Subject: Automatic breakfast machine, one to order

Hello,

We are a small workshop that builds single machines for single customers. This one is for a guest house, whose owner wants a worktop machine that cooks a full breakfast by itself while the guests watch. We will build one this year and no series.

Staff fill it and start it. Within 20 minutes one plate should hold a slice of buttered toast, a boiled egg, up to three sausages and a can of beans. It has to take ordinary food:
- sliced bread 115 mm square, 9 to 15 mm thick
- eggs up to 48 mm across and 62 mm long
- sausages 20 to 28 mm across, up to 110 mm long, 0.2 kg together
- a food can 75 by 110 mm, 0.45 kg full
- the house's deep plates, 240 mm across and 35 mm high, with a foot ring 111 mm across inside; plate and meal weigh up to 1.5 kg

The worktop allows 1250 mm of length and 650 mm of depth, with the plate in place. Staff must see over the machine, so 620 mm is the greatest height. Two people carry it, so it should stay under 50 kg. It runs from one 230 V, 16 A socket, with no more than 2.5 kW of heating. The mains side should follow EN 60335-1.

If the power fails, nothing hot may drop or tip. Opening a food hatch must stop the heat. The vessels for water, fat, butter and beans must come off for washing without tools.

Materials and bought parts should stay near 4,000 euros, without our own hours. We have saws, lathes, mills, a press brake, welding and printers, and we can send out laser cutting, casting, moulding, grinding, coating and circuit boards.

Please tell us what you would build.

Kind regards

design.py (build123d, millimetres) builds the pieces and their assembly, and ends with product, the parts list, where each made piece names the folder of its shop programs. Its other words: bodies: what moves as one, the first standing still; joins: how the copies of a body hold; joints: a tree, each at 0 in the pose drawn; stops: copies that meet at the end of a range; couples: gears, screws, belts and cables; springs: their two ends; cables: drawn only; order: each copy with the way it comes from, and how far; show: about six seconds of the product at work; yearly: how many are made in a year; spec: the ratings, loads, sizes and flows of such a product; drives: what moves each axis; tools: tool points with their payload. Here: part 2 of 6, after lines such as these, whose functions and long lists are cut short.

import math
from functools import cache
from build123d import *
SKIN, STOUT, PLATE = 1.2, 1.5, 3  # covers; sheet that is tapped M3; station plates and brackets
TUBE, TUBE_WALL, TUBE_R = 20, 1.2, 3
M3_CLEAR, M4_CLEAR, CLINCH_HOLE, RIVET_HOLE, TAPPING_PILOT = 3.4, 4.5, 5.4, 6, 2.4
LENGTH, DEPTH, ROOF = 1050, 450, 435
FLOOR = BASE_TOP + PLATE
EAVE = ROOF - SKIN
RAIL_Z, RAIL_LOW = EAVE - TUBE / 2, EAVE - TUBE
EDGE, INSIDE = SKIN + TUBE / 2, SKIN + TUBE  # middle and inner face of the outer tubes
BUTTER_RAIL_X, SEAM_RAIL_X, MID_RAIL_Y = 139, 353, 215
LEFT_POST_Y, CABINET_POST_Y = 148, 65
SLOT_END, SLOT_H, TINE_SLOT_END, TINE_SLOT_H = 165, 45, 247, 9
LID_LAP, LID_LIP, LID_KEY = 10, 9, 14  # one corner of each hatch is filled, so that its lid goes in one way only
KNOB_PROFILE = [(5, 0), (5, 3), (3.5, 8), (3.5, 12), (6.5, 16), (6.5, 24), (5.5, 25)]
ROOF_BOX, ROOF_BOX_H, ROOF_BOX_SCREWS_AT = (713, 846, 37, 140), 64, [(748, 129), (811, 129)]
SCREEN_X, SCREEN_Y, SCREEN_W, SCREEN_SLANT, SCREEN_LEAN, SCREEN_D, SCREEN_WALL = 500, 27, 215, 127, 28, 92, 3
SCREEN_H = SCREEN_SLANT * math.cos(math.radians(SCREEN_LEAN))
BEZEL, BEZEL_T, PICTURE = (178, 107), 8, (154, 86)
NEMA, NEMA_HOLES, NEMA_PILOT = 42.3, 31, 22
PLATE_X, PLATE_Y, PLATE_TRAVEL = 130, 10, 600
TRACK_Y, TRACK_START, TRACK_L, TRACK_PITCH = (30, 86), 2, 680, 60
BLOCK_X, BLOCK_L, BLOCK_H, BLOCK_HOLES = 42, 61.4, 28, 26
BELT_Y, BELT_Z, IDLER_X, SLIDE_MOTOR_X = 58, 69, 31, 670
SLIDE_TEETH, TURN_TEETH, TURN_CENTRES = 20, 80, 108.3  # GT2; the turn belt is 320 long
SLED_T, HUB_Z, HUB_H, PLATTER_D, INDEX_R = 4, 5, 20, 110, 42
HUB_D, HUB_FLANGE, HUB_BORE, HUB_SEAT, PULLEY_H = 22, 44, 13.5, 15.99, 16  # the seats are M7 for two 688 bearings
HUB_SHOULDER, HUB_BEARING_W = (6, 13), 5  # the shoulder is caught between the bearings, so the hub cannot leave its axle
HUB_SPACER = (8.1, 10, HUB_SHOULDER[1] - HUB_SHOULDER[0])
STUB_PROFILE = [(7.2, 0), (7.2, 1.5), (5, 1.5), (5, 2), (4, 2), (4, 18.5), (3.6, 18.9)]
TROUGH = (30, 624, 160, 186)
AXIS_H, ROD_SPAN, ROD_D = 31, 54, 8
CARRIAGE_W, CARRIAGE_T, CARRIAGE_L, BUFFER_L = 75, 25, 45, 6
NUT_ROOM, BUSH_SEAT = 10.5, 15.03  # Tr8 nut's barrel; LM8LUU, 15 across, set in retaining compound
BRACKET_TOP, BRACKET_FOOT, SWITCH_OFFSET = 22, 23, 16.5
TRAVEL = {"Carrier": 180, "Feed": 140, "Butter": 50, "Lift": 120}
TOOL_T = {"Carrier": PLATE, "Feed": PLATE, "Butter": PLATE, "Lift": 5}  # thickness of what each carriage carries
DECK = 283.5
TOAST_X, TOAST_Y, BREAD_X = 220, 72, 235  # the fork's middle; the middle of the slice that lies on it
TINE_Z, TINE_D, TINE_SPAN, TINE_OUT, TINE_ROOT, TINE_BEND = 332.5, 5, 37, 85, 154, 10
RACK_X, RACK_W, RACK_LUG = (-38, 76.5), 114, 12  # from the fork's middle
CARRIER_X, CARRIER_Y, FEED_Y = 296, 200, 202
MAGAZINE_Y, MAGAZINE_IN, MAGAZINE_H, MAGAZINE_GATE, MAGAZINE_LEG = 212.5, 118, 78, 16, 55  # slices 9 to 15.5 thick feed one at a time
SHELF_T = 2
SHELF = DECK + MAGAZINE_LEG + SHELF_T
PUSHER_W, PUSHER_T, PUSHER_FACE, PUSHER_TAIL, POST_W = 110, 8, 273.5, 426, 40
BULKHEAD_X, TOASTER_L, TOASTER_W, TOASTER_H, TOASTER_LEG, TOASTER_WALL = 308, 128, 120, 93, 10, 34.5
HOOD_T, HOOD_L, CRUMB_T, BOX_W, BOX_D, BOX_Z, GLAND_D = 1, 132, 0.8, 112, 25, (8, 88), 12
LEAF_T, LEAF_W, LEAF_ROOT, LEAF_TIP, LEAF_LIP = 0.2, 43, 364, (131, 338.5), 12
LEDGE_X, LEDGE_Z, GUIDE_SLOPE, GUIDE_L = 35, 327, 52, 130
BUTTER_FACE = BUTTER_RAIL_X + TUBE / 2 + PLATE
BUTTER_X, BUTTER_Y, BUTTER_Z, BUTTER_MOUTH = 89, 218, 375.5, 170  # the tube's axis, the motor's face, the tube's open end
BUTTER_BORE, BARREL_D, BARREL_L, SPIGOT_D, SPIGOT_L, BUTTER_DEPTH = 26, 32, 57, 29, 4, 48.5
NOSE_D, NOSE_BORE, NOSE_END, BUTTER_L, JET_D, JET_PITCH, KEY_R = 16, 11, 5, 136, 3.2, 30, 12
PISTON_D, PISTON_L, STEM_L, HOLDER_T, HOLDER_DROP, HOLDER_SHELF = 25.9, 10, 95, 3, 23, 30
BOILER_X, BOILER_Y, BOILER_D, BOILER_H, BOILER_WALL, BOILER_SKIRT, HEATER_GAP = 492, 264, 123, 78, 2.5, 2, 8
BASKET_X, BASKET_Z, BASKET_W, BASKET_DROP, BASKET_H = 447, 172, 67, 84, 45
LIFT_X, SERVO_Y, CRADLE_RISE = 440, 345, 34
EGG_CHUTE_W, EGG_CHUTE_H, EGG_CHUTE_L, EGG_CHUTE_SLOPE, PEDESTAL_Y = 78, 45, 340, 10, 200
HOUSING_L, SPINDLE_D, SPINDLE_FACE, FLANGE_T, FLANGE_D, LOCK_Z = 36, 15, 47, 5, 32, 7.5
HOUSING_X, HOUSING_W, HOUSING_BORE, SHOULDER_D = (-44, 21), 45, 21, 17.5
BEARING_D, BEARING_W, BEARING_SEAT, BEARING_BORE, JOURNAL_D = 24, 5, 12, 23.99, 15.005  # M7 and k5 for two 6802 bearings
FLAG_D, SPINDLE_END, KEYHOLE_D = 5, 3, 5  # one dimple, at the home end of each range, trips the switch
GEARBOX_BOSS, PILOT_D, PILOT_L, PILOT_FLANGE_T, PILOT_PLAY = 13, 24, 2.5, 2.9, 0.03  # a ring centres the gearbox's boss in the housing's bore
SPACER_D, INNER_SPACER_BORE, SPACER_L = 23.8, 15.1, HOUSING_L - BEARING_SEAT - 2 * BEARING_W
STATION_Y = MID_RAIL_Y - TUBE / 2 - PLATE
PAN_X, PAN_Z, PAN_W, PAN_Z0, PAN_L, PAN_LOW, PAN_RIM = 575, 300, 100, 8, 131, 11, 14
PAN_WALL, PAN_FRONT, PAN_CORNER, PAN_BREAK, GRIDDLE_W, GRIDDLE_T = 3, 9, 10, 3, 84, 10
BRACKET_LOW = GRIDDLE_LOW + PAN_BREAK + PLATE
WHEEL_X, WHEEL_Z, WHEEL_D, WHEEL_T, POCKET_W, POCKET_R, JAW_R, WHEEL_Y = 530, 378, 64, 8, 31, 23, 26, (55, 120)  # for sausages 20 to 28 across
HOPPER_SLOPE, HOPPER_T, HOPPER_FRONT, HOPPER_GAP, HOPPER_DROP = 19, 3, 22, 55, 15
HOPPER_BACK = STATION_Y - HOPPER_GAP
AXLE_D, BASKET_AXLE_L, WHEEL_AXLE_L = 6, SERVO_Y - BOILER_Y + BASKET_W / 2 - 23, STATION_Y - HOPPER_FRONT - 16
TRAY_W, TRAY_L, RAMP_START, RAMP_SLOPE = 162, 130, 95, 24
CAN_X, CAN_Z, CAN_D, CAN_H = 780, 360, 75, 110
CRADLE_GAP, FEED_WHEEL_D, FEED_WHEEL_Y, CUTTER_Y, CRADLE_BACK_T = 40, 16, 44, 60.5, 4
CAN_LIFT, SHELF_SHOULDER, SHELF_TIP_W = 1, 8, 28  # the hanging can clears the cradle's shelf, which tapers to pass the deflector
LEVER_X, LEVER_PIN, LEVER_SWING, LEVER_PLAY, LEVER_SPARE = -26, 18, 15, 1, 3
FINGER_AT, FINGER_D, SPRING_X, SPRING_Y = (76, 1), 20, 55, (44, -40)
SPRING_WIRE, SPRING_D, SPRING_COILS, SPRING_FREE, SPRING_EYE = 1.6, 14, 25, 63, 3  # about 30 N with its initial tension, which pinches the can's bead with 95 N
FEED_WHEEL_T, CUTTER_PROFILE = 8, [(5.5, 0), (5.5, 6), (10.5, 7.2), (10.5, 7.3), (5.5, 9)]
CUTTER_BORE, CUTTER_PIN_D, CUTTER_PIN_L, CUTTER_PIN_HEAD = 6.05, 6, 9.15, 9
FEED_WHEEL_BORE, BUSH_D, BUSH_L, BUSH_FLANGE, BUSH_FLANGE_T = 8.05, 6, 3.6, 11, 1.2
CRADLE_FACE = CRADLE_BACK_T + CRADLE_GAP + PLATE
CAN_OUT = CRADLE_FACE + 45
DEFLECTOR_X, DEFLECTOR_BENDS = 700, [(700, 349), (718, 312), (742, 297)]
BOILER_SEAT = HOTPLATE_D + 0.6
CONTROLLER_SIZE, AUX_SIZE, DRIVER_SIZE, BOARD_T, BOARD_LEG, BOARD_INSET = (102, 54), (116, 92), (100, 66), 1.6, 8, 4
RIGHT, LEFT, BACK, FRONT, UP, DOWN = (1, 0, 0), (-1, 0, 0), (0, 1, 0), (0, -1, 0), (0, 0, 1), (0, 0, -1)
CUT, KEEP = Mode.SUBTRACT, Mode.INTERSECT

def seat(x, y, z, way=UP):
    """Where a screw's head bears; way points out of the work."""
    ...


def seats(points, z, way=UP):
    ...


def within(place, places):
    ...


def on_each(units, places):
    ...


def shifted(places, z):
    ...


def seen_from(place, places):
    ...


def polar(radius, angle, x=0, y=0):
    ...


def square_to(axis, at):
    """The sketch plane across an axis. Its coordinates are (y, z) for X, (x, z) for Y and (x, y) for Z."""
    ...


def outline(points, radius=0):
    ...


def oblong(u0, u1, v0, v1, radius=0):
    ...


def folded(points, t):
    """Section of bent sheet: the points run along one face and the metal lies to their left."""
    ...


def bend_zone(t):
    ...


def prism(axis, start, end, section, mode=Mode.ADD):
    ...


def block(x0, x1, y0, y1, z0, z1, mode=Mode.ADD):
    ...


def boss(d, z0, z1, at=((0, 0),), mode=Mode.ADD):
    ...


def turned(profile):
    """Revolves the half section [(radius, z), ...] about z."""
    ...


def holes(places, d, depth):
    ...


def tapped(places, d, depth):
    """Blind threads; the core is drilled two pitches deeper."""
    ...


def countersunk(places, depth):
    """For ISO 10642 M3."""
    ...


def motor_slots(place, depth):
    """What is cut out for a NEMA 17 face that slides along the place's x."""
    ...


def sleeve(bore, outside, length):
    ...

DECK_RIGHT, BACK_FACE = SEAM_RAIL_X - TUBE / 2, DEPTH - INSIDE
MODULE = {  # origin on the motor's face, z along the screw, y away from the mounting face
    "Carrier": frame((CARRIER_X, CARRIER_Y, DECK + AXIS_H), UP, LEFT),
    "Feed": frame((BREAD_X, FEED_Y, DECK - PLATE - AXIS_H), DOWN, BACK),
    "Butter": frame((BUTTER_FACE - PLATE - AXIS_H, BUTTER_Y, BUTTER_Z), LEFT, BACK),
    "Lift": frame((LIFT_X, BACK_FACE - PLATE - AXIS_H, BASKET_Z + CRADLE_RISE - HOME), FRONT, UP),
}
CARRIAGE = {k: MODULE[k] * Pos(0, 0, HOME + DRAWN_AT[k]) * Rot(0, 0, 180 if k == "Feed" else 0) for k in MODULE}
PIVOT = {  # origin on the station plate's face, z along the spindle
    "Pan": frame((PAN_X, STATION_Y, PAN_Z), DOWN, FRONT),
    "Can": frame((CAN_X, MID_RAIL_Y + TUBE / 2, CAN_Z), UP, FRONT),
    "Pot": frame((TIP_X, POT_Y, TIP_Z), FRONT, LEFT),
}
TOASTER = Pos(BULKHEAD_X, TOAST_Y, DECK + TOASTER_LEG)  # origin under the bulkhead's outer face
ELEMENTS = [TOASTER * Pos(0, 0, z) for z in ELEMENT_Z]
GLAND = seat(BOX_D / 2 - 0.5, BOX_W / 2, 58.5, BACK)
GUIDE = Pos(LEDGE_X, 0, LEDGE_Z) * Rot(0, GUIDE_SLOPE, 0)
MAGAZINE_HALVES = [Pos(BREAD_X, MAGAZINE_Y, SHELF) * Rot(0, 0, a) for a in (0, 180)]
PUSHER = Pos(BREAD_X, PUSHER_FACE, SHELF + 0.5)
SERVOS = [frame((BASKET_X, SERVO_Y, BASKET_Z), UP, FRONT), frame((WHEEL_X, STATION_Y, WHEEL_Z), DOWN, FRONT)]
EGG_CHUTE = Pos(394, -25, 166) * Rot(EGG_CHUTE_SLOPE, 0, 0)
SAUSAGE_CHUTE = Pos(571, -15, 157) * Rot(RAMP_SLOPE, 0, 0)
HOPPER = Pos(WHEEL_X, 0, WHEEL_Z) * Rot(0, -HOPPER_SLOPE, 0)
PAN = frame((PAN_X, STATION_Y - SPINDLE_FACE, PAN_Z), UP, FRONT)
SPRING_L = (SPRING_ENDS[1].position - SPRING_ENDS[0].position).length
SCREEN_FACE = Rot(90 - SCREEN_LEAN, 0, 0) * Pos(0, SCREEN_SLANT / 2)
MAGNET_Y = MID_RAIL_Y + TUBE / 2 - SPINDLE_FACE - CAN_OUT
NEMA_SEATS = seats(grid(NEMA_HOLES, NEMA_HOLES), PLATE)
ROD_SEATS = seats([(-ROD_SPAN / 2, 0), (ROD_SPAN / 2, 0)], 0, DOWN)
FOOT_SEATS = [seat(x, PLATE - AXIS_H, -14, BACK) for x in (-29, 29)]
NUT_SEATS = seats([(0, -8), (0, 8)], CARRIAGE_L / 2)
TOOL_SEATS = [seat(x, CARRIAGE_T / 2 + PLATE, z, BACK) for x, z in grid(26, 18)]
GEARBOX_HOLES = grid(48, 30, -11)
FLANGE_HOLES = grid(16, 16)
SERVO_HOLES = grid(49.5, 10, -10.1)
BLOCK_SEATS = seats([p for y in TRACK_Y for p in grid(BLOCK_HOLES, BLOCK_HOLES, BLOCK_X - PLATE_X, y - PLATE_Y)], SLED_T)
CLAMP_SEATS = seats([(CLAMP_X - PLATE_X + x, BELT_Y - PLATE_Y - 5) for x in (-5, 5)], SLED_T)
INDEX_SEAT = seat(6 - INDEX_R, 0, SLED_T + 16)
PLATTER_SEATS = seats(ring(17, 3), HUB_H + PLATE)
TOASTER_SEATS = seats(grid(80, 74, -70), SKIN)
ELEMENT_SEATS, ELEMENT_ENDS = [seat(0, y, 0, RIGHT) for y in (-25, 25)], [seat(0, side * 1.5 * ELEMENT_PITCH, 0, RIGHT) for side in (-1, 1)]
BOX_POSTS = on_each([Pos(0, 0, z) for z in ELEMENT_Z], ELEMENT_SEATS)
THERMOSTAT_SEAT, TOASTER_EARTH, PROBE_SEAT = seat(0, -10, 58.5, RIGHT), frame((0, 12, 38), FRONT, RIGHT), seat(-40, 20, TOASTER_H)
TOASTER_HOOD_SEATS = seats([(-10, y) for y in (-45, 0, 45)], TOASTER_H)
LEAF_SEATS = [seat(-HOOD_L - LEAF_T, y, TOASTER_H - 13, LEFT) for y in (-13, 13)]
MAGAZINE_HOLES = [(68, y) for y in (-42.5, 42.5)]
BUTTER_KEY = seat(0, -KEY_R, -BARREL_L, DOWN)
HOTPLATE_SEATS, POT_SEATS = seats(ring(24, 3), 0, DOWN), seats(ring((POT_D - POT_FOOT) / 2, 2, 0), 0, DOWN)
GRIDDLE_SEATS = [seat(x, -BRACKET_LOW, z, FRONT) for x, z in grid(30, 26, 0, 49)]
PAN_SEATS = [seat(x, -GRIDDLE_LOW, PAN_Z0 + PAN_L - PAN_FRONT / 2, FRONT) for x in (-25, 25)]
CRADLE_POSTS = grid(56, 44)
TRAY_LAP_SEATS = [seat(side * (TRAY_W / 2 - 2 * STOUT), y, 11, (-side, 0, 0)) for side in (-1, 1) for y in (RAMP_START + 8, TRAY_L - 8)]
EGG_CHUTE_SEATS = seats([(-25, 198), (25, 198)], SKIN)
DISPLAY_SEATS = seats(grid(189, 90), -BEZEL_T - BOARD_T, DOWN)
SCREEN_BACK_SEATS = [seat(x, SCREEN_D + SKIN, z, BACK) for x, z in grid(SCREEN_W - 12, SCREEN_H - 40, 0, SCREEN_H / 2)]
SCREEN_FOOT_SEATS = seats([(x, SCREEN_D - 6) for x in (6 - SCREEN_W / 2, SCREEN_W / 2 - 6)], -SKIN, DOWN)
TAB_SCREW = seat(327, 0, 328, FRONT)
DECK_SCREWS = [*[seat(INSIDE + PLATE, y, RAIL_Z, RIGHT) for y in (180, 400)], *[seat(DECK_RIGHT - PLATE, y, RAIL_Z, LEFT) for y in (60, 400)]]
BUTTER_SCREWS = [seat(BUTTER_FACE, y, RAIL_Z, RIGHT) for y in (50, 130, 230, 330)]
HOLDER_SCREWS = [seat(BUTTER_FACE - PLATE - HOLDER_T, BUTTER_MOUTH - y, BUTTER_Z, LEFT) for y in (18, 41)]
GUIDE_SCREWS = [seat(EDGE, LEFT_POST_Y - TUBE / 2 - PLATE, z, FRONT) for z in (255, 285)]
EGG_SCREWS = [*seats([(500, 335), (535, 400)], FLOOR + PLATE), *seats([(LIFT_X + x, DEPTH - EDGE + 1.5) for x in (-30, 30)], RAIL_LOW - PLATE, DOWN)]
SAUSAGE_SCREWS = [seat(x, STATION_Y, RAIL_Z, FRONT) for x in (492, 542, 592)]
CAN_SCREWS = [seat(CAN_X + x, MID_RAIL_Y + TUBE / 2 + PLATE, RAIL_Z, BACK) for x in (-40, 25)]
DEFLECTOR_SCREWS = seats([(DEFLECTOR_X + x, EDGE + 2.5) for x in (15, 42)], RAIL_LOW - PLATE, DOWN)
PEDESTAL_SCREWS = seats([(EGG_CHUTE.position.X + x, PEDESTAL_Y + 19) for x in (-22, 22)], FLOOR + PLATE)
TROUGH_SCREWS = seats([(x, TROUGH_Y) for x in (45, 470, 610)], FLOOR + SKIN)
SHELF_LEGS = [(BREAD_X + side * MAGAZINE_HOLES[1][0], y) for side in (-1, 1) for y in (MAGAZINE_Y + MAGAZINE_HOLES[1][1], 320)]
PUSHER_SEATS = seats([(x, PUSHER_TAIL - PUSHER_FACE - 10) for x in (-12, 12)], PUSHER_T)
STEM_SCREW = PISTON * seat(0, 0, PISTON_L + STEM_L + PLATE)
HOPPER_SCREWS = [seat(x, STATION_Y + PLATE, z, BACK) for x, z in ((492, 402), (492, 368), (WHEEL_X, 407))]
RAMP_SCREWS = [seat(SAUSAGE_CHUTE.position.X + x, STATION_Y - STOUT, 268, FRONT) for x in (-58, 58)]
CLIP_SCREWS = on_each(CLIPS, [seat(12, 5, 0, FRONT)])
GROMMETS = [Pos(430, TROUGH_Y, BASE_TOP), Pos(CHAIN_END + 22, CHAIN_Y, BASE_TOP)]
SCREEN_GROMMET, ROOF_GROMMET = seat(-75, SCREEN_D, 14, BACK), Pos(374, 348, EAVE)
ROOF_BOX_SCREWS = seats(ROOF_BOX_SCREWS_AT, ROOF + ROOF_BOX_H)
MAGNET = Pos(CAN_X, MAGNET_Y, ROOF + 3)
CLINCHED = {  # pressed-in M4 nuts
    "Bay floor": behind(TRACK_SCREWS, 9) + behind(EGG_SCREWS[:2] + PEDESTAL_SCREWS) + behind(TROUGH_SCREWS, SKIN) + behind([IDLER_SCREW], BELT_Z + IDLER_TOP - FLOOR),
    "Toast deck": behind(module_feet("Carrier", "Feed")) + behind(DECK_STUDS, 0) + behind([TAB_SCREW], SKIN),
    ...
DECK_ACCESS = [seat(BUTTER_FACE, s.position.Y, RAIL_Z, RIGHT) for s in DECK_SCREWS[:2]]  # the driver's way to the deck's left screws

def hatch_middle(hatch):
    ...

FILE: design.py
@cache
def make_knob():
    with BuildPart() as knob:
        turned([(0, 0), *KNOB_PROFILE, (0, KNOB_PROFILE[-1][1])])
        tapped([seat(0, 0, 0, DOWN)], 4, 6)
    return knob.part


def make_roof_box():
    """Lifts off to load the can; the tapered tabs under its ends drop into the roof's opening."""
    w, d, zone = (ROOF_BOX[1] - ROOF_BOX[0]) / 2, (ROOF_BOX[3] - ROOF_BOX[2]) / 2, bend_zone(SKIN)
    with BuildPart() as box:
        prism("X", zone - w, w - zone, folded([(d, 0), (d, ROOF_BOX_H), (-d, ROOF_BOX_H), (-d, 0)], SKIN))
        prism("Y", zone - d, d - zone, folded([(w, 0), (w, ROOF_BOX_H), (-w, ROOF_BOX_H), (-w, 0)], SKIN))
        for x, front in ((-w, zone - d + LID_KEY), (w - SKIN, zone - d)):
            prism("X", x, x + SKIN, outline([(front, 0), (front + 2, -6), (d - zone - 2, -6), (d - zone, 0)]))
        for y in (-d, d - SKIN):  # front and back close the corners
            block(-w, w, y, y + SKIN, 0, ROOF_BOX_H - zone - 1)
        holes(seen_from(hatch_middle(ROOF_BOX), ROOF_BOX_SCREWS), M3_CLEAR, SKIN)
    return box.part


def make_magnet_bracket():
    """Hangs in the roof box and holds the magnet that takes the can's lid"""
    (left, y), (right, _) = ROOF_BOX_SCREWS_AT
    top, low = ROOF + ROOF_BOX_H - SKIN, MAGNET.position.Z + STOUT
    with BuildPart() as bracket:
        prism("X", left - 6, right + 6, folded([(y + 6, top), (y - 12, top), (y - 12, low), (MAGNET_Y - 10, low)], STOUT))
        holes([MAGNET * Pos(0, 0, STOUT)], M4_CLEAR, STOUT)
        holes(ROOF_BOX_SCREWS, 3, SKIN + STOUT)
    return bracket.part


def make_screen_housing():
    w, lean = SCREEN_W / 2, math.tan(math.radians(SCREEN_LEAN))
    inset, roof = SCREEN_WALL * math.hypot(1, lean), SCREEN_H - SCREEN_WALL
    with BuildPart() as housing:
        prism("X", -w, w, outline([(0, 0), (SCREEN_D, 0), (SCREEN_D, SCREEN_H), (SCREEN_H * lean, SCREEN_H)]))
        fillet([e for e in housing.edges() if e.center().Z > 1 and e.center().Y < SCREEN_D - 1], 2)
        prism("X", SCREEN_WALL - w, w - SCREEN_WALL, outline([(inset, 0), (SCREEN_D, 0), (SCREEN_D, roof), (inset + roof * lean, roof)]), CUT)
        for x in (SCREEN_WALL - w, w - 10):  # screw posts
            block(x, x + 10 - SCREEN_WALL, SCREEN_D - 11, SCREEN_D, 0, roof)
        with BuildSketch(Plane(SCREEN_FACE).offset(-SCREEN_WALL)):
            with GridLocations(2 * w - 17, 0, 2, 1):
                Rectangle(14, BEZEL[1] - 6)  # pads for the display's board
        extrude(amount=SCREEN_WALL - BEZEL_T)
        with BuildSketch(Plane(SCREEN_FACE)):
            Rectangle(BEZEL[0] + 0.8, BEZEL[1] + 0.8)
        extrude(amount=-BEZEL_T, mode=CUT)
        holes(within(SCREEN_FACE, DISPLAY_SEATS), 2.3, BOARD_T + 6.5)
        holes(SCREEN_BACK_SEATS + SCREEN_FOOT_SEATS, 2.3, 11)
    return housing.part


def make_screen_back():
    with BuildPart() as back:
        with BuildSketch(square_to("Y", SCREEN_D + SKIN)):
            add(oblong(-SCREEN_W / 2, SCREEN_W / 2, 0.5, SCREEN_H, 2))
        extrude(amount=SKIN)
        holes(SCREEN_BACK_SEATS, M3_CLEAR, SKIN)
        holes([SCREEN_GROMMET * Pos(0, 0, SKIN)], 14, SKIN)
    return back.part


# ---------------------------------------------------------------- Plate stage
def make_plate_carriage():
    left, front, arm = BLOCK_X - PLATE_X - 19.5, TRACK_Y[0] - PLATE_Y - 20, TROUGH[3] - PLATE_Y - 2
    rear, motor = TRACK_Y[1] - PLATE_Y + 20, TURN_CENTRES + 24
    with BuildPart() as sled:
        with BuildSketch():
            add(outline([(left, front), (-66, front), (-52, -14), (26, -14), (26, motor), (12, motor + 10), (12, arm), (-12, arm), (-12, motor + 10), (-26, motor), (-46, rear), (left, rear)], 4))
            with Locations((0, arm - 11)), GridLocations(0, 12, 1, 2):
                SlotOverall(10, 4, mode=CUT)  # for the lead's cable tie
        extrude(amount=SLED_T)
        holes(BLOCK_SEATS, M4_CLEAR, SLED_T)
        holes(CLAMP_SEATS, M3_CLEAR, SLED_T)
        add(motor_slots(Pos(0, TURN_CENTRES) * Rot(0, 0, 90), SLED_T), mode=CUT)
        holes([seat(0, 0, SLED_T)], 4, SLED_T)
        holes([INDEX_SEAT], 3, 20)
    return sled.part


def make_belt_clamp():
    """Hangs under the carriage; each end of the belt lies in its slot with five teeth"""
    x, y, _ = CLAMP_SEATS[0].position
    run = BELT_Y - PLATE_Y - SLIDE_TEETH / math.pi
    low = BELT_Z - 5 - FLOOR - BLOCK_H
    with BuildPart() as clamp:
        block(x - 5, x + 15, y - 5.5, y + 5, low, 0)
        block(x - 5, x + 15, run - 0.5, run + 0.3, low, low + 8.5, CUT)
        boss(1.2, low, low + 8.5, [(x - 4 + 2 * n, run + 0.5) for n in range(10)], CUT)  # GT2 teeth
        holes(CLAMP_SEATS, 2.3, SLED_T + 10)
    return clamp.part


@cache
def make_stub_axle():
    with BuildPart() as axle:
        turned([(2.1, 0), *STUB_PROFILE, (2.1, STUB_PROFILE[-1][1])])
    return axle.part


@cache
def make_turntable_hub():
    with BuildPart() as hub:
        boss(HUB_D, 0, PULLEY_H)
        chamfer(hub.edges().sort_by(Axis.Z)[0], 0.5)
        boss(HUB_FLANGE, PULLEY_H, HUB_H)
        with Locations(seat(0, 0, 0, DOWN)):
            Hole(HUB_BORE / 2)
            CounterSinkHole(HUB_SEAT / 2, HUB_SEAT / 2 + 0.4, HUB_SHOULDER[0], 90)
        with Locations(seat(0, 0, HUB_H)):
            CounterSinkHole(HUB_SEAT / 2, HUB_SEAT / 2 + 0.4, HUB_H - HUB_SHOULDER[1], 90)
        holes(PLATTER_SEATS, 3, PLATE + HUB_H - PULLEY_H)
    return hub.part


@cache
def make_hub_spacer():
    """Lies between the inner rings, so that the axle's screw does not load the balls"""
    return sleeve(*HUB_SPACER)


def make_platter():
    with BuildPart() as platter:
        with BuildSketch(Plane.XY.offset(HUB_H)):
            Circle(PLATTER_D / 2)
            Circle(6, mode=CUT)
            with Locations((-INDEX_R - 4, 0)):
                Circle(3.05, mode=CUT)  # index magnet
        extrude(amount=PLATE)
        countersunk(PLATTER_SEATS, PLATE)
    return platter.part


def make_cable_trough():
    x0, x1, y0, y1 = TROUGH
    with BuildPart() as trough:
        prism("X", x0, x1, folded([(y0, FLOOR + 14), (y0, FLOOR), (y1, FLOOR), (y1, FLOOR + 14)], SKIN))
        holes(TROUGH_SCREWS, M4_CLEAR, SKIN)
        holes([GROMMETS[0] * Pos(0, 0, PLATE + SKIN)], 14, SKIN)
    return trough.part


# ---------------------------------------------------------------- Screw module
@cache
def make_axis_bracket():
    with BuildPart() as bracket:
        prism("X", -CARRIAGE_W / 2, CARRIAGE_W / 2, folded([(BRACKET_TOP, PLATE), (-AXIS_H, PLATE), (-AXIS_H, -BRACKET_FOOT)], PLATE))
        holes([seat(0, 0, PLATE)], NEMA_PILOT + 0.3, PLATE)  # NEMA 17 face
        holes(NEMA_SEATS, M3_CLEAR, PLATE)
        holes(ROD_SEATS + FOOT_SEATS, M4_CLEAR, PLATE)
        holes([seat(SWITCH_OFFSET, 0, PLATE)], 5, PLATE)
    return bracket.part


@cache
def make_axis_carriage():
    top = CARRIAGE_L / 2
    with BuildPart() as carriage:
        Box(CARRIAGE_W, CARRIAGE_T, CARRIAGE_L)
        with Locations((0, 0, top)):
            Hole(NUT_ROOM / 2)
            with GridLocations(ROD_SPAN, 0, 2, 1):
                CounterSinkHole(BUSH_SEAT / 2, BUSH_SEAT / 2 + 0.4, counter_sink_angle=90)
        holes(NUT_SEATS, M3_CLEAR, CARRIAGE_L)
        holes(seats([tuple(s.position)[:2] for s in NUT_SEATS], -top, DOWN), 4, top)  # stepped, to keep the drill short
        tapped(shifted(TOOL_SEATS, -PLATE), 4, 9)
    return carriage.part


def rod_length(axis):
    return TRAVEL[axis] + CARRIAGE_L + 2 * BUFFER_L


def guide_rod(axis):
    with BuildPart() as rod:
        boss(ROD_D, 0, rod_length(axis))
        chamfer(rod.edges().filter_by(GeomType.CIRCLE), 0.5)
        tapped([seat(0, 0, 0, DOWN), seat(0, 0, rod_length(axis))], 4, 8)
    return rod.part


@cache
def make_carrier_rod():
    return guide_rod("Carrier")


@cache
def make_feed_rod():
    return guide_rod("Feed")


@cache
def make_butter_rod():
    return guide_rod("Butter")


@cache
def make_lift_rod():
    return guide_rod("Lift")


# ---------------------------------------------------------------- Toast station
def make_toast_deck():
    low, top, zone, rear = DECK - PLATE, EAVE - 1.5, bend_zone(PLATE), BACK_FACE - 1
    front = SKIN + zone
    with BuildPart() as deck:
        prism("Y", front, rear, folded([(INSIDE, top), (INSIDE, low), (DECK_RIGHT, low), (DECK_RIGHT, top)], PLATE))
        prism("Z", TAB_SCREW.position.Z - 14, TAB_SCREW.position.Z + 14, folded([(DECK_RIGHT - 26, SKIN), (DECK_RIGHT, SKIN), (DECK_RIGHT, 20)], PLATE))
        prism("Z", low, top, oblong(0, BULKHEAD_X - TOASTER_L - 8, 0, 142, 5), CUT)  # the toast drops through here
        block(0, INSIDE + zone, 0, 165, low, top, CUT)
        prism("X", DECK_RIGHT - PLATE, DECK_RIGHT, oblong(-10, INSIDE + 4, RAIL_LOW - 4, ROOF + 10, 3), CUT)
        prism("X", INSIDE, INSIDE + PLATE, oblong(195, 395, 304, 404, 8), CUT)
        prism("X", DECK_RIGHT - PLATE, DECK_RIGHT, oblong(60, 395, 304, 404, 8), CUT)
        prism("Z", low, DECK, oblong(BREAD_X - 22, BREAD_X + 22, 250, 402, 2), CUT)  # pusher post
        for x0, x1, y in ((50, BREAD_X - 83, 250), (BREAD_X + 42, DECK_RIGHT - 20, 340)):  # the leads pass here
            prism("Z", low, DECK, oblong(x0, x1, y, rear - 14, 5), CUT)
        holes(DECK_SCREWS, M4_CLEAR, PLATE)
        holes(CLINCHED["Toast deck"], CLINCH_HOLE, PLATE)
    return deck.part


def make_fork():
    """Two tines of one wire; their tips run in the front cover's slot."""
    half = TINE_SPAN / 2
    with BuildPart() as fork:
        with BuildLine() as wire:
            FilletPolyline((-half, -TINE_OUT - TINE_ROOT), (-half, 0), (half, 0), (half, -TINE_OUT - TINE_ROOT), radius=TINE_BEND)
        with BuildSketch(Plane(wire.line @ 0, z_dir=wire.line % 0)):
            Circle(TINE_D / 2)
        sweep(path=wire.line)
        chamfer(fork.edges().group_by(Axis.Y)[0], 0.5)
    return fork.part


def make_toast_rack():
    """Welded on the tines. It carries the whole slice, and its two lugs drive it under leaf and butter"""
    (left, right), w, half = RACK_X, RACK_W / 2, TINE_SPAN / 2
    bays = [(left + 4, -half - 3), (3 - half, half - 3), (half + 3, right - 9)]
    with BuildPart() as rack:
        prism("Z", 0, SKIN, oblong(left, right - bend_zone(SKIN), -w, w, 2))
        for y in (4 - w, w - 28):
            prism("Y", y, y + 24, folded([(right - 6, 0), (right, 0), (right, RACK_LUG)], SKIN))
        with BuildSketch():
            for x0, x1 in bays:
                with Locations(((x0 + x1) / 2, 0)), GridLocations(0, 27.5, 1, 4):
                    RectangleRounded(x1 - x0, 23.5, 2)
        extrude(amount=SKIN, mode=CUT)
    return rack.part


def make_fork_plate():
    tine = CARRIAGE["Carrier"].position.X - TOAST_X + TINE_SPAN / 2 + 3
    near, far = CARRIER_Y - TINE_ROOT - 6, CARRIER_Y - TINE_ROOT + 18
    with BuildPart() as plate:
        prism("Y", CARRIAGE_T / 2, CARRIAGE_T / 2 + PLATE, outline([(-20, -17), (far, -17), (far, tine), (near, tine), (near, 17), (-20, 17)], 2))
        holes(TOOL_SEATS, M4_CLEAR, PLATE)
    return plate.part


def make_pusher_post():
    top, web = PUSHER.position.Z - CARRIAGE["Feed"].position.Z, CARRIAGE_L / 2
    tail = PUSHER_TAIL - CARRIAGE["Feed"].position.Y
    with BuildPart() as post:
        prism("X", -POST_W / 2, POST_W / 2, folded([(CARRIAGE_T / 2 + PLATE, -17), (CARRIAGE_T / 2 + PLATE, web), (top, web), (top, tail)], PLATE))
        holes(TOOL_SEATS, M4_CLEAR, PLATE)
        holes(seen_from(CARRIAGE["Feed"], within(PUSHER, PUSHER_SEATS)), 3, PUSHER_T + PLATE)
    return post.part


def make_pusher():
    """Pushes the lowest slice out and holds the stack up meanwhile"""
    with BuildPart() as pusher:
        with BuildSketch():
            add(oblong(-PUSHER_W / 2, PUSHER_W / 2, 0, PUSHER_TAIL - PUSHER_FACE, 4))
        extrude(amount=PUSHER_T)
        countersunk(PUSHER_SEATS, PUSHER_T)
    return pusher.part


def make_magazine_shelf():
    halves = [s for half in MAGAZINE_HALVES for s in within(half, seats(MAGAZINE_HOLES, 0))]
    with BuildPart() as shelf:
        with BuildSketch(Plane.XY.offset(SHELF - SHELF_T)):
            add(oblong(BREAD_X - 79, BREAD_X + 79, TOAST_Y + TOASTER_W / 2 + 2, 330, 4))
            add(oblong(BREAD_X - 22, BREAD_X + 22, 252, 340, 3), mode=CUT)  # pusher post
        extrude(amount=SHELF_T)
        holes(halves + seats(SHELF_LEGS[1::2], SHELF), M4_CLEAR, SHELF_T)
    return shelf.part


@cache
def make_magazine_half():
    """One side of the bread stack; a slice passes under its returns"""
    out, zone = MAGAZINE_IN / 2 + SKIN, bend_zone(SKIN)
    with BuildPart() as half:
        prism("Z", MAGAZINE_GATE, MAGAZINE_H, folded([(25, -out), (out, -out), (out, out), (25, out)], SKIN))
        prism("Y", zone - out, out - zone, folded([(out - SKIN, MAGAZINE_GATE + 2), (out - SKIN, 0), (79, 0)], SKIN))
        holes(seats(MAGAZINE_HOLES, SKIN), M4_CLEAR, SKIN)
    return half.part


def make_reflector():
    """Floor and bulkhead of the toaster; the elements' ends pass through the bulkhead into the terminal cover"""
    w, zone, top = TOASTER_W / 2, bend_zone(SKIN), TOASTER_H - HOOD_T
    with BuildPart() as reflector:
        prism("Y", zone - w, w - zone, folded([(-TOASTER_L, 0), (0, 0), (0, top), (-17, top)], SKIN))
        prism("X", -TOASTER_L, -zone, folded([(-w, TOASTER_WALL), (-w, 0), (w, 0), (w, TOASTER_WALL)], SKIN))
        holes([*TOASTER_SEATS, TOASTER_EARTH], M4_CLEAR, SKIN)
        holes([*BOX_POSTS, THERMOSTAT_SEAT], M3_CLEAR, SKIN)
        holes(on_each(seen_from(TOASTER, ELEMENTS), ELEMENT_ENDS), 8, SKIN)
        holes(TOASTER_HOOD_SEATS, TAPPING_PILOT, HOOD_T + SKIN)
    return reflector.part


def make_toaster_hood():
    """Its front wall leaves only a slit for the tines; the slice passes under the other two"""
    w, zone = TOASTER_W / 2, bend_zone(HOOD_T)
    front, rear, left = (z - TOASTER.position.Z for z in (TINE_Z + TINE_SLOT_H / 2, SHELF + MAGAZINE_GATE + 1.5, SHELF + 14))
    with BuildPart() as hood:
        prism("X", zone - HOOD_L, 0, folded([(w, rear), (w, TOASTER_H), (-w, TOASTER_H), (-w, front)], HOOD_T))
        prism("Y", zone - w, w - zone, folded([(-HOOD_L + 10, TOASTER_H), (-HOOD_L, TOASTER_H), (-HOOD_L, left)], HOOD_T))
        holes([*TOASTER_HOOD_SEATS, PROBE_SEAT], M3_CLEAR, HOOD_T)
        holes(LEAF_SEATS, TAPPING_PILOT, LEAF_T + HOOD_T)
    return hood.part


def make_terminal_cover():
    """Shuts in the elements' ends, the thermostat and the earth tag"""
    w, (low, top), out, zone = BOX_W / 2, BOX_Z, BOX_D + SKIN, bend_zone(SKIN)
    with BuildPart() as cover:
        prism("Z", low + zone, top - zone, folded([(0, -w), (out, -w), (out, w), (0, w)], SKIN))
        prism("Y", zone - w, w - zone, folded([(0, low), (out, low), (out, top), (0, top)], SKIN))
        for y in (-w, w - SKIN):  # front and back close the corners
            block(0, out - zone - 1, y, y + SKIN, low, top)
        holes(shifted(BOX_POSTS, out), M3_CLEAR, SKIN)
        holes([GLAND], GLAND_D + 0.3, SKIN)
    return cover.part


def make_crumb_tray():
    """Lies under the lower element. With the fork parked it draws out to the left and leaves by the front cover's slot"""
    left, right, w, zone = -HOOD_L + 1, -11, TOASTER_W / 2 - 2.5, bend_zone(CRUMB_T)
    with BuildPart() as tray:
        prism("Y", zone - w, w - zone, folded([(left, 29), (left, 0), (right, 0), (right, 8)], CRUMB_T))
        prism("X", left + zone, right - zone, folded([(-w, 8), (-w, 0), (w, 0), (w, 8)], CRUMB_T))
    return tray.part


def make_stripper_leaf():
    """Rides over the outgoing slice and drops behind it; on the fork's way back its upturned lip holds the slice, which tips and slides off the rack"""
    x, y, z = TOASTER.position
    side = [(-HOOD_L, TOASTER_H - 6), (-HOOD_L, LEAF_ROOT - z), *[(LEAF_TIP[0] - x, LEAF_TIP[1] - z + rise) for rise in (0, LEAF_LIP)]]
    with BuildPart() as leaf:
        prism("Y", -LEAF_W / 2, LEAF_W / 2, folded(side[::-1], LEAF_T))
        holes(LEAF_SEATS, M3_CLEAR, LEAF_T)
    return leaf.part


def make_toast_guide():
    """The slice's left end drops on its ledge, so the toast swings onto the slope and reaches the plate butter side up. x runs down the slope"""
    rear, zone = LEFT_POST_Y - TUBE / 2, bend_zone(PLATE)
    ledge = polar(LEDGE_X - 3, 180 + GUIDE_SLOPE)
    foot = [tuple((GUIDE.inverse() * Pos(3, 0, z)).position)[::2] for z in (292, 245)]
    with BuildPart() as guide:
        prism("X", 14, 90, folded([(rear, -90), (rear, 0), (rear - 20, 0)], PLATE))
        prism("Y", 0, rear, outline([(14, 0), (14, -20), *foot, (90, -20), (90, 0)]), KEEP)
        prism("Y", 14, rear - zone, folded([(GUIDE_L, 0), (0, 0), ledge], PLATE))
        holes(seen_from(GUIDE, GUIDE_SCREWS), M4_CLEAR, PLATE)
    return guide.part


def make_butter_plate():
    """Carries the butter press, and stands between toaster and butter as a heat shield"""
    front, rear, top, low, drive = INSIDE + 2, BUTTER_Y + 140, EAVE - 1.5, BUTTER_Z - 17.5, BUTTER_Z - 37
    with BuildPart() as plate:
        with BuildSketch(Plane.YZ.offset(BUTTER_FACE - PLATE)):
            add(outline([(front, low), (BUTTER_Y - 28, low), (BUTTER_Y - 28, drive), (rear, drive), (rear, top), (front, top)], 3))
            add(oblong(BUTTER_Y + 6, BUTTER_Y + 107, BUTTER_Z - 25, BUTTER_Z + 30, 6), mode=CUT)
        extrude(amount=PLATE)
        holes(BUTTER_SCREWS, M4_CLEAR, PLATE)
        holes(DECK_ACCESS[:1], 9, PLATE)
        holes(CLINCHED["Butter plate"], CLINCH_HOLE, PLATE)
    return plate.part


def make_butter_tube():
    """A closed cartridge for 25 ml of soft butter, which three jets lay on the passing toast. It lifts out through the bread hatch"""
    r, bore, nose, end = BARREL_D / 2, BUTTER_BORE / 2, NOSE_BORE / 2, NOSE_END - BUTTER_L
    outside = [(SPIGOT_D / 2, 0), (SPIGOT_D / 2, -SPIGOT_L), (r, -SPIGOT_L), (r, -BARREL_L), (NOSE_D / 2, -BARREL_L), (NOSE_D / 2, -BUTTER_L), (0, -BUTTER_L)]
    inside = [(0, end), (nose, end), (nose, -BUTTER_DEPTH), (bore, -BUTTER_DEPTH), (bore, -0.8), (bore + 0.8, 0)]
    with BuildPart() as tube:
        turned(outside + inside)
        holes([seat(0, -NOSE_D / 2, TOAST_Y - BUTTER_MOUTH + n * JET_PITCH, FRONT) for n in (-1, 0, 1)], JET_D, NOSE_D / 2)
        tapped([BUTTER_KEY], 3, 6)
    return tube.part


def make_butter_holder():
    """The tube drops into its two forks. The front one, bent from the wall, takes the thrust, and its notch keeps the jets downward;
    the rear one stands on a shelf behind the slice's way"""
    front, rear = BUTTER_MOUTH - BARREL_L - 0.2 - HOLDER_T, BUTTER_MOUTH - SPIGOT_L + 0.2 + HOLDER_T
    wall, low, top, zone = BUTTER_FACE - PLATE, BUTTER_Z - HOLDER_DROP, BUTTER_Z + HOLDER_DROP, bend_zone(HOLDER_T)
    tips, shelf, sole = BUTTER_X - 22, rear - HOLDER_SHELF, low - zone
    with BuildPart() as holder:
        prism("Z", low, top, folded([(tips, front), (wall, front), (wall, rear - zone)], HOLDER_T))
        prism("Y", shelf, rear - zone, folded([(tips, sole), (wall, sole), (wall, top)], HOLDER_T))
        prism("X", tips, BUTTER_X + 22, folded([(shelf, sole), (rear, sole), (rear, BUTTER_Z + 8)], HOLDER_T))
        for y, width, drop in ((front, NOSE_D, 0), (front, 5.8, KEY_R), (rear - HOLDER_T, SPIGOT_D, 0)):
            with BuildSketch(square_to("Y", y + HOLDER_T)):
                with Locations((BUTTER_X, BUTTER_Z - drop + 20)):
                    SlotCenterToCenter(40, width + 0.1, rotation=90)
            extrude(amount=HOLDER_T, mode=CUT)
        holes(HOLDER_SCREWS, M4_CLEAR, HOLDER_T)
    return holder.part


def make_butter_piston():
    """At home it stands clear of the tube"""
    with BuildPart() as piston:
        boss(PISTON_D, 0, PISTON_L)
        chamfer(piston.edges().sort_by(Axis.Z)[0], 1.5)
        tapped([seat(0, 0, PISTON_L)], 4, 7)
    return piston.part


def make_butter_arm():
    """Drives the piston along the guide rods, 29 mm from their plane"""
    _, out, end = (CARRIAGE["Butter"].inverse() * STEM_SCREW).position
    with BuildPart() as arm:
        prism("X", -20, 20, folded([(CARRIAGE_T / 2, 17), (CARRIAGE_T / 2, end - PLATE), (out + 8, end - PLATE)], PLATE))
        holes(TOOL_SEATS + seen_from(CARRIAGE["Butter"], [STEM_SCREW]), M4_CLEAR, PLATE)
    return arm.part

# ---------------------------------------------------------------- Egg station
def make_egg_plate():
    left, right, zone = LIFT_X - 42, LIFT_X + 42, bend_zone(PLATE)
    side = [(BOILER_Y + 80, FLOOR), (BACK_FACE, FLOOR), (BACK_FACE, RAIL_LOW - PLATE), (DEPTH - 2, RAIL_LOW - PLATE)]
    with BuildPart() as plate:
        prism("X", left, right, folded(side, PLATE))
        prism("Z", FLOOR, FLOOR + PLATE, oblong(BOILER_X - 40, BOILER_X + 53, BOILER_Y - 40, BACK_FACE - zone - 1, 4))
        holes(EGG_SCREWS, M4_CLEAR, PLATE)
        prism("Y", BACK_FACE - PLATE, BACK_FACE, oblong(left + 16, right - 16, 185, 350, 6), CUT)
        holes(CLINCHED["Egg plate"], CLINCH_HOLE, PLATE)
        countersunk(within(Pos(BOILER_X, BOILER_Y, FLOOR), HOTPLATE_SEATS), PLATE)
    return plate.part


def make_egg_boiler():
    """Stands loose on its hotplate, round which its skirt sheds spills. With the basket up it lifts off and leaves under the sausage chute."""
    r, inner, seat_r = BOILER_D / 2, BOILER_D / 2 - BOILER_WALL, BOILER_SEAT / 2
    with BuildPart() as boiler:
        inside = [(inner + 0.8, BOILER_H), (inner, BOILER_H - 0.8), (inner, BOILER_WALL + 3), (inner - 3, BOILER_WALL), (0, BOILER_WALL)]
        turned([(0, 0), (seat_r, 0), (seat_r, -BOILER_SKIRT), (r, -BOILER_SKIRT), (r, BOILER_H - 0.8), (r - 0.8, BOILER_H), *inside])
    return boiler.part


def make_egg_basket():
    """Hangs from its axle, and is wider inside than an egg is long; tipped, the tall wall is the egg's slide"""
    near, w, rim, zone = 3, BASKET_W / 2, BASKET_H - BASKET_DROP, bend_zone(1)
    far = near + BASKET_W
    with BuildPart() as basket:
        prism("Y", zone - w, w - zone, folded([(near, 5), (near, -BASKET_DROP), (far, -BASKET_DROP), (far, rim)], 1))
        prism("X", near + zone, far - zone, folded([(-w, rim), (-w, -BASKET_DROP), (w, -BASKET_DROP), (w, rim)], 1))
        sieve = [(u, v) for u in (-18, 0, 18) for v in (14, 30)]
        holes(seats([(near + w + x, y) for x in (-18, 0, 18) for y in (-18, 0, 18)], 1 - BASKET_DROP), 7, 1)
        holes([seat(far, u, v - BASKET_DROP, RIGHT) for u, v in sieve] + [seat(near + w + u, w, v - BASKET_DROP, BACK) for u, v in sieve], 7, BASKET_W)
    return basket.part


def axle(length):
    with BuildPart() as shaft:
        boss(AXLE_D, 0, length)  # drawn bar, h9
        chamfer(shaft.edges().filter_by(GeomType.CIRCLE), 0.5)
    return shaft.part


def make_basket_axle():
    return axle(BASKET_AXLE_L)


def make_servo_cradle():
    """Carries the basket's servo and outboard bush on the lift carriage"""
    pad = SERVO_Y - MODULE["Lift"].position.Y + CARRIAGE_T / 2
    middle, t = LIFT_X - BASKET_X, TOOL_T["Lift"]
    with BuildPart() as cradle:
        block(middle - 21, middle + 21, 11, CRADLE_RISE + 17, pad, pad + t)
        prism("Y", 11, 17, outline([(middle - 21, pad), (middle + 21, pad), (20, -12), (20, 0), (10, 42), (-10, 42), (-10, 20), (-40, 0), (-40, -12)]))
        prism("X", middle - 3, middle + 3, outline([(17, pad), (CRADLE_RISE + 14, pad), (CRADLE_RISE + 14, pad + 5), (17, 14)]))  # rib
        for x0, x1 in ((-40, -30.8), (10.6, 20)):  # posts under the servo's ears
            block(x0, x1, -10, 11, -12, 0)
        block(-10, 10, -10, 11, 36, 42)
        boss(10.2, 36, 42, mode=CUT)  # the bush is set in adhesive
        holes(seats(SERVO_HOLES, 0), 2.8, 12)
        holes(shifted(seen_from(SERVOS[0], within(CARRIAGE["Lift"], TOOL_SEATS)), t - PLATE), M4_CLEAR, t)
    return cradle.part


def make_egg_chute():
    w, zone = EGG_CHUTE_W / 2, bend_zone(SKIN)
    with BuildPart() as chute:
        prism("Y", 0, EGG_CHUTE_L - zone, folded([(-w, EGG_CHUTE_H), (-w, 0), (w, 0), (w, EGG_CHUTE_H)], SKIN))
        prism("X", zone - w, w - zone, folded([(EGG_CHUTE_L - 20, 0), (EGG_CHUTE_L, 0), (EGG_CHUTE_L, EGG_CHUTE_H)], SKIN))  # end wall
        prism("X", -w, w, outline([(0, 8), (28, EGG_CHUTE_H), (0, EGG_CHUTE_H)]), CUT)
        holes(EGG_CHUTE_SEATS, M4_CLEAR, SKIN)
    return chute.part


def make_chute_pedestal():
    x, y, z = EGG_CHUTE.position
    slope = math.tan(math.radians(EGG_CHUTE_SLOPE))
    under = [(v, z + (v - y) * slope) for v in (PEDESTAL_Y + PLATE, PEDESTAL_Y - 60)]
    with BuildPart() as pedestal:
        prism("X", x - 33, x + 33, folded([(PEDESTAL_Y + 30, FLOOR + PLATE), (PEDESTAL_Y + PLATE, FLOOR + PLATE), *under], PLATE))
        holes(PEDESTAL_SCREWS, M4_CLEAR, PLATE)
        holes(CLINCHED["Chute pedestal"], CLINCH_HOLE, PLATE)
    return pedestal.part


# ---------------------------------------------------------------- Worm pivot
def pivot_holes(name):
    holes(within(PIVOT[name], seats(GEARBOX_HOLES, 0)), M4_CLEAR, PLATE)
    holes([PIVOT[name]], PILOT_D + 0.5, PLATE)


@cache
def make_pivot_housing():
    with BuildPart() as housing:
        block(*HOUSING_X, -HOUSING_W / 2, HOUSING_W / 2, 0, HOUSING_L)
        with Locations((0, 0, HOUSING_L)):
            Hole(HOUSING_BORE / 2)
            CounterSinkHole(BEARING_BORE / 2, BEARING_D / 2 + 0.4, HOUSING_L - BEARING_SEAT, 90)
            with Locations(*GEARBOX_HOLES):
                CounterBoreHole(M4_CLEAR / 2, 4, 4.5)
        holes([seat(0, -HOUSING_W / 2, LOCK_Z, FRONT)], 5, 16)  # home switch
        holes([seat(HOUSING_X[0], 0, LOCK_Z, LEFT)], KEYHOLE_D, -HOUSING_X[0])  # for the set screw's key
    return housing.part


@cache
def make_pivot_spindle():
    """Its set screw lies flush, so the home switch finds only the dimple."""
    r, back, end = JOURNAL_D / 2, SPINDLE_FACE - FLANGE_T, SPINDLE_END
    outside = [(r - 0.5, end), (r, end + 0.5), (r, HOUSING_L), (SHOULDER_D / 2, HOUSING_L), (SHOULDER_D / 2, back), (FLANGE_D / 2, back), (FLANGE_D / 2, SPINDLE_FACE)]
    with BuildPart() as spindle:
        turned([(4.4, end), *outside, (0, SPINDLE_FACE), (0, end + 15), (3.9, end + 15), (3.9, end + 13), (4, end + 13), (4, end + 0.4)])
        holes(seats(FLANGE_HOLES, SPINDLE_FACE), 4, FLANGE_T)
        holes([seat(-r, 0, LOCK_Z, LEFT)], 4, r)
        holes([seat(0, -r, LOCK_Z, FRONT)], FLAG_D, 1.5)
    return spindle.part


@cache
def make_bearing_spacer():
    return sleeve(HOUSING_BORE, SPACER_D, SPACER_L)


@cache
def make_inner_spacer():
    """Lets the spindle be pressed in against the inner rings alone."""
    return sleeve(INNER_SPACER_BORE, SHOULDER_D, SPACER_L)


@cache
def make_pilot_ring():
    r, bore, back = (HOUSING_BORE - PILOT_PLAY) / 2, (GEARBOX_BOSS + PILOT_PLAY) / 2, -PILOT_FLANGE_T
    with BuildPart() as pilot:
        turned([(bore, back), (PILOT_D / 2, back), (PILOT_D / 2, 0), (r, 0), (r, PILOT_L - 0.4), (r - 0.4, PILOT_L), (bore, PILOT_L)])
    return pilot.part


# ---------------------------------------------------------------- Sausage station
def make_sausage_plate():
    with BuildPart() as plate:
        with BuildSketch(square_to("Y", STATION_Y + PLATE)):
            add(outline([(480, 256), (655, 256), (655, 330), (615, 370), (615, EAVE - 1.5), (480, EAVE - 1.5)], 4))
            with Locations((WHEEL_X + 10.1, WHEEL_Z)):
                RectangleRounded(41, 20.6, 0.5, mode=CUT)  # standard servo
        extrude(amount=PLATE)
        pivot_holes("Pan")
        holes(SAUSAGE_SCREWS + HOPPER_SCREWS, M4_CLEAR, PLATE)
        holes(within(SERVOS[1], seats(SERVO_HOLES, 0)), M4_CLEAR, PLATE)
        holes(CLINCHED["Sausage plate"], CLINCH_HOLE, PLATE)
    return plate.part


def make_sausage_hopper():
    """The sausages roll down its floor to the star wheels. x runs up the slope from the wheels' axle."""
    top, left, right, lip, low = 415 - WHEEL_Z, -92, 156, WHEEL_D / 2 + 2, -HOPPER_DROP
    cos, tan = math.cos(math.radians(HOPPER_SLOPE)), math.tan(math.radians(HOPPER_SLOPE))
    level = [(x, top / cos - x * tan) for x in (75, -55)]  # the walls' upper edge is level
    with BuildPart() as hopper:
        prism("X", left, right, folded([(HOPPER_FRONT, 70), (HOPPER_FRONT, low), (HOPPER_BACK, low), (HOPPER_BACK, 70)], HOPPER_T))
        prism("Y", 0, DEPTH, outline([(left, low), (right, low), (right, -2), *level, (left + 12, level[1][1]), (left, 20)]), KEEP)
        block(left, lip, 0, DEPTH, low, low + bend_zone(HOPPER_T), CUT)  # open under the wheels
        holes([seat(0, HOPPER_FRONT, 0, FRONT)], 9.97, HOPPER_T)  # the bush is pressed in
        holes([seat(0, HOPPER_BACK, 0, BACK)], 8, HOPPER_T)
        holes(seen_from(HOPPER, CLINCHED["Sausage hopper"]), CLINCH_HOLE, HOPPER_T)
    return hopper.part


@cache
def make_star_wheel():
    """One pocket: the wheel turns it down over the pan and back, while the rising flank behind the jaw eases the next sausage back"""
    r = WHEEL_D / 2
    with BuildPart() as wheel:
        with BuildSketch() as plan:
            with BuildLine():
                ThreePointArc(polar(JAW_R, 30), polar((JAW_R + r) / 2, 90), polar(r, 150))
                ThreePointArc(polar(r, 150), polar(r, 250), polar(r, 350))
                Line(polar(r, 350), polar(JAW_R, 30))
            make_face()
            with Locations((POCKET_R + 10, 0)):
                SlotCenterToCenter(20, POCKET_W, mode=CUT)
            fillet([v for v in plan.vertices() if v.X > 15 and math.hypot(v.X, v.Y) > JAW_R - 0.5 and (v.X > POCKET_R + 1 or v.Y > 0)], 1.5)
            Circle(3.025, mode=CUT)
        extrude(amount=WHEEL_T)
        holes([seat(POCKET_R - POCKET_W / 2 + 1, 0, WHEEL_T / 2, RIGHT)], 3, 7)
    return wheel.part


def make_wheel_axle():
    return axle(WHEEL_AXLE_L)


def make_frying_pan():
    """Has no electric part: two thumb screws hold it on its hotplate, and it comes off for washing"""
    w, front = PAN_W / 2, PAN_Z0 + PAN_L
    with BuildPart() as pan:
        block(-w, w, -PAN_LOW, PAN_RIM, PAN_Z0, front)
        prism("Y", PAN_WALL - PAN_LOW, PAN_RIM, oblong(PAN_WALL - w, w - PAN_WALL, PAN_Z0 + PAN_WALL, front - PAN_FRONT, PAN_CORNER), CUT)
        tapped(shifted(PAN_SEATS, -GRIDDLE_T), 4, 8)
    return pan.part


def make_pan_bracket():
    """Carries the pan's hotplate on ceramic spacers, and the clip for its leads"""
    with BuildPart() as bracket:
        prism("X", -22, 22, folded([(-BRACKET_LOW, 69), (-BRACKET_LOW, 0), (15, 0)], PLATE))
        holes(seats(FLANGE_HOLES, PLATE) + GRIDDLE_SEATS, M4_CLEAR, PLATE)
        holes(seen_from(PAN, CLIP_SCREWS[1:]), 3, PLATE + 1)
    return bracket.part


def make_sausage_ramp():
    w, zone = TRAY_W / 2 - STOUT, bend_zone(STOUT)
    sin, cos = math.sin(math.radians(RAMP_SLOPE)), math.cos(math.radians(RAMP_SLOPE))
    end = (STATION_Y - SAUSAGE_CHUTE.position.Y + STOUT * sin) / cos
    with BuildPart() as ramp:
        prism("Y", RAMP_START, end - 12, folded([(-w, 20), (-w, STOUT), (w, STOUT), (w, 20)], STOUT))
        prism("X", zone - w, w - zone, folded([(end - 20, STOUT), (end, STOUT), (end + 20 * sin, STOUT + 20 * cos)], STOUT))  # flange
        holes(seen_from(SAUSAGE_CHUTE, RAMP_SCREWS), M4_CLEAR, STOUT)
        holes(TRAY_LAP_SEATS, M3_CLEAR, STOUT)
    return ramp.part


def make_sausage_chute():
    w = TRAY_W / 2
    with BuildPart() as chute:
        prism("Y", 0, TRAY_L, folded([(-w, 17), (-w, 0), (w, 0), (w, 17)], STOUT))
        prism("X", -w, w, outline([(0, 9), (RAMP_START - 5, 17), (0, 17)]), CUT)
        holes(TRAY_LAP_SEATS, M3_CLEAR, 2 * STOUT)
    return chute.part


# ---------------------------------------------------------------- Bean station
def make_can_plate():
    with BuildPart() as plate:
        with BuildSketch(square_to("Y", MID_RAIL_Y + TUBE / 2 + PLATE)):
            add(oblong(CAN_X - 50, CAN_X + 35, CAN_Z - 26, EAVE - 1.5, 4))
        extrude(amount=PLATE)
        pivot_holes("Can")
        holes(CAN_SCREWS, M4_CLEAR, PLATE)
    return plate.part


def make_cradle_back():
    with BuildPart() as back:
        with BuildSketch():
            RectangleRounded(72, 60, 8)
        extrude(amount=CRADLE_BACK_T)
        holes(seats(FLANGE_HOLES, CRADLE_BACK_T), M4_CLEAR, CRADLE_BACK_T)
        holes(seats(CRADLE_POSTS, CRADLE_BACK_T), 4, CRADLE_BACK_T)
    return back.part


def make_can_cradle():
    """Carries the opener. The can is pushed home on the shelf and lifted, so that it hangs by its bead on the feed wheel"""
    back, shelf = CRADLE_FACE - PLATE, -CAN_H / 2 - CAN_LIFT
    shoulder, tip = back + SHELF_SHOULDER, SHELF_TIP_W / 2
    with BuildPart() as cradle:
        prism("X", -38, 38, folded([(shelf - PLATE, CAN_OUT + 34), (shelf - PLATE, back), (68, back)], PLATE))
        chamfer(cradle.edges().filter_by(Axis.Z).group_by(Axis.Y)[-1], 4)
        prism("Y", shelf - PLATE, 68, outline([(-38, back), (38, back), (38, shoulder), (tip, CAN_OUT + 34), (-tip, CAN_OUT + 34), (-38, shoulder)]), KEEP)
        x, y = SPRING_X, SPRING_Y[1]
        prism("Z", back, CRADLE_FACE, outline([(30, y - 11), (x + 3.5, y - 11), (x + 3.5, y + 3.5), (x - 3.5, y + 3.5), (x - 3.5, y - 3), (30, y - 3)], 1))  # the spring's lug
        holes([seat(x, y, CRADLE_FACE)], SPRING_EYE, PLATE)
        holes(seats(CRADLE_POSTS, CRADLE_FACE), M4_CLEAR, PLATE)
        holes([seat(0, FEED_WHEEL_Y, CRADLE_FACE)], 14, PLATE)
        countersunk(within(Pos(0, FEED_WHEEL_Y) * Rot(0, 0, 90), seats(GEARBOX_HOLES, CRADLE_FACE)), PLATE)
        holes([seat(LEVER_X, CUTTER_Y, CRADLE_FACE)], 4.2, PLATE)
        holes([seat(LEVER_X, CUTTER_Y - LEVER_PIN, CRADLE_FACE)], 4.97, PLATE)  # ISO 2338 pin, pressed in
    return cradle.part


def make_can_ring():
    """Keeps the can in the cradle while it turns and tips"""
    t, y, r = 2, 5, CAN_D / 2 + 1.5
    with BuildPart() as hoop:
        prism("X", -r - 7, r + 7, folded([(y, CAN_OUT + r + 14), (y, CRADLE_FACE), (30, CRADLE_FACE)], t))
        fillet(hoop.edges().filter_by(Axis.Y).group_by(Axis.Z)[-1], r + 5)
        with BuildSketch(square_to("Y", y + t)):
            with Locations((0, CAN_OUT + 3.5)):
                SlotCenterToCenter(7, 2 * r, rotation=90)  # the can comes in ahead of the cutter
        extrude(amount=t, mode=CUT)
        block(-20, 20, y, 30, CRADLE_FACE, CAN_OUT, CUT)
        holes(seats(CRADLE_POSTS, CRADLE_FACE + t), M4_CLEAR, t)
    return hoop.part


def make_feed_wheel():
    """Its knurled rim drives the can under the bead"""
    r = FEED_WHEEL_D / 2
    with BuildPart() as wheel:
        turned([(FEED_WHEEL_BORE / 2, 0), (r, 0), (r, FEED_WHEEL_T - 0.3), (r - 0.3, FEED_WHEEL_T), (FEED_WHEEL_BORE / 2, FEED_WHEEL_T)])
        holes([seat(0, -r, 2.6, FRONT)], 3, r)
    return wheel.part


def make_cutter():
    """Bevelled disc that rolls inside the can's rim; its hub presses the bead on the feed wheel"""
    with BuildPart() as cutter:
        turned([(CUTTER_BORE / 2, 0), *CUTTER_PROFILE, (CUTTER_BORE / 2, CUTTER_PROFILE[-1][1])])
    return cutter.part


def make_cutter_pin():
    with BuildPart() as pin:
        boss(CUTTER_PIN_D, 0, CUTTER_PIN_L)
        boss(CUTTER_PIN_HEAD, CUTTER_PIN_L, CUTTER_PIN_L + BUSH_FLANGE_T)
        tapped([seat(0, 0, 0, DOWN)], 3, 6)
    return pin.part


def make_cutter_lever():
    """Lifted by its ring to load the can, and pressed to pierce the lid; its spring then keeps the bead pinched"""
    x, y = SPRING_X - LEVER_X, SPRING_Y[0] - CUTTER_Y
    with BuildPart() as lever:
        with BuildSketch():
            add(outline([(-9, 7), (-14, -24), (7.5, -24), (7.5, -6.5), (FINGER_AT[0], -5), (FINGER_AT[0], 7)], 3))
            add(oblong(x - 3.5, x + 3.5, y - 3.5, 0, 1))
            with Locations(FINGER_AT):
                Circle(FINGER_D / 2 + 3.5)
                Circle(FINGER_D / 2, mode=CUT)
            Circle(BUSH_D / 2 + 0.1, mode=CUT)
            with BuildLine() as arc:
                CenterArc((0, 0), LEVER_PIN, LEVER_SPARE - 90, -LEVER_SWING - LEVER_SPARE)
            SlotArc(arc.edge(), 5.6, mode=CUT)
        extrude(amount=PLATE)
        countersunk([seat(-LEVER_X, 0, 0, DOWN)], PLATE)
        holes([seat(x, y, PLATE)], SPRING_EYE, PLATE)
    return lever.part


def make_lever_spring():
    """Extension spring, hooked into the eyes of lever and cradle; its coils and hooks are drawn as a tube"""
    return sleeve(SPRING_D - 2 * SPRING_WIRE, SPRING_D, SPRING_L)


def make_lever_bush():
    """Clamped to the cradle; the lever turns on it"""
    with BuildPart() as bush:
        boss(BUSH_D, 0, BUSH_L)
        boss(BUSH_FLANGE, BUSH_L, BUSH_L + BUSH_FLANGE_T)
        boss(4.2, 0, BUSH_L + BUSH_FLANGE_T, mode=CUT)
    return bush.part


def make_bean_deflector():
    """Curls close under the tipping can's mouth and holds the beans back until they are over the pot's middle"""
    side = [(DEFLECTOR_X + 52, RAIL_LOW), (DEFLECTOR_X, RAIL_LOW), *DEFLECTOR_BENDS]
    with BuildPart() as deflector:
        prism("Y", 6, 119, folded(side, PLATE))
        block(DEFLECTOR_X, DEFLECTOR_X + 52, 34, 119, RAIL_LOW - bend_zone(PLATE) - 2, RAIL_LOW, CUT)  # clears the can
        prism("X", DEFLECTOR_X, DEFLECTOR_X + 52, oblong(-10, 50, 280, 369, 8), CUT)
        holes(DEFLECTOR_SCREWS, M4_CLEAR, PLATE)
    return deflector.part
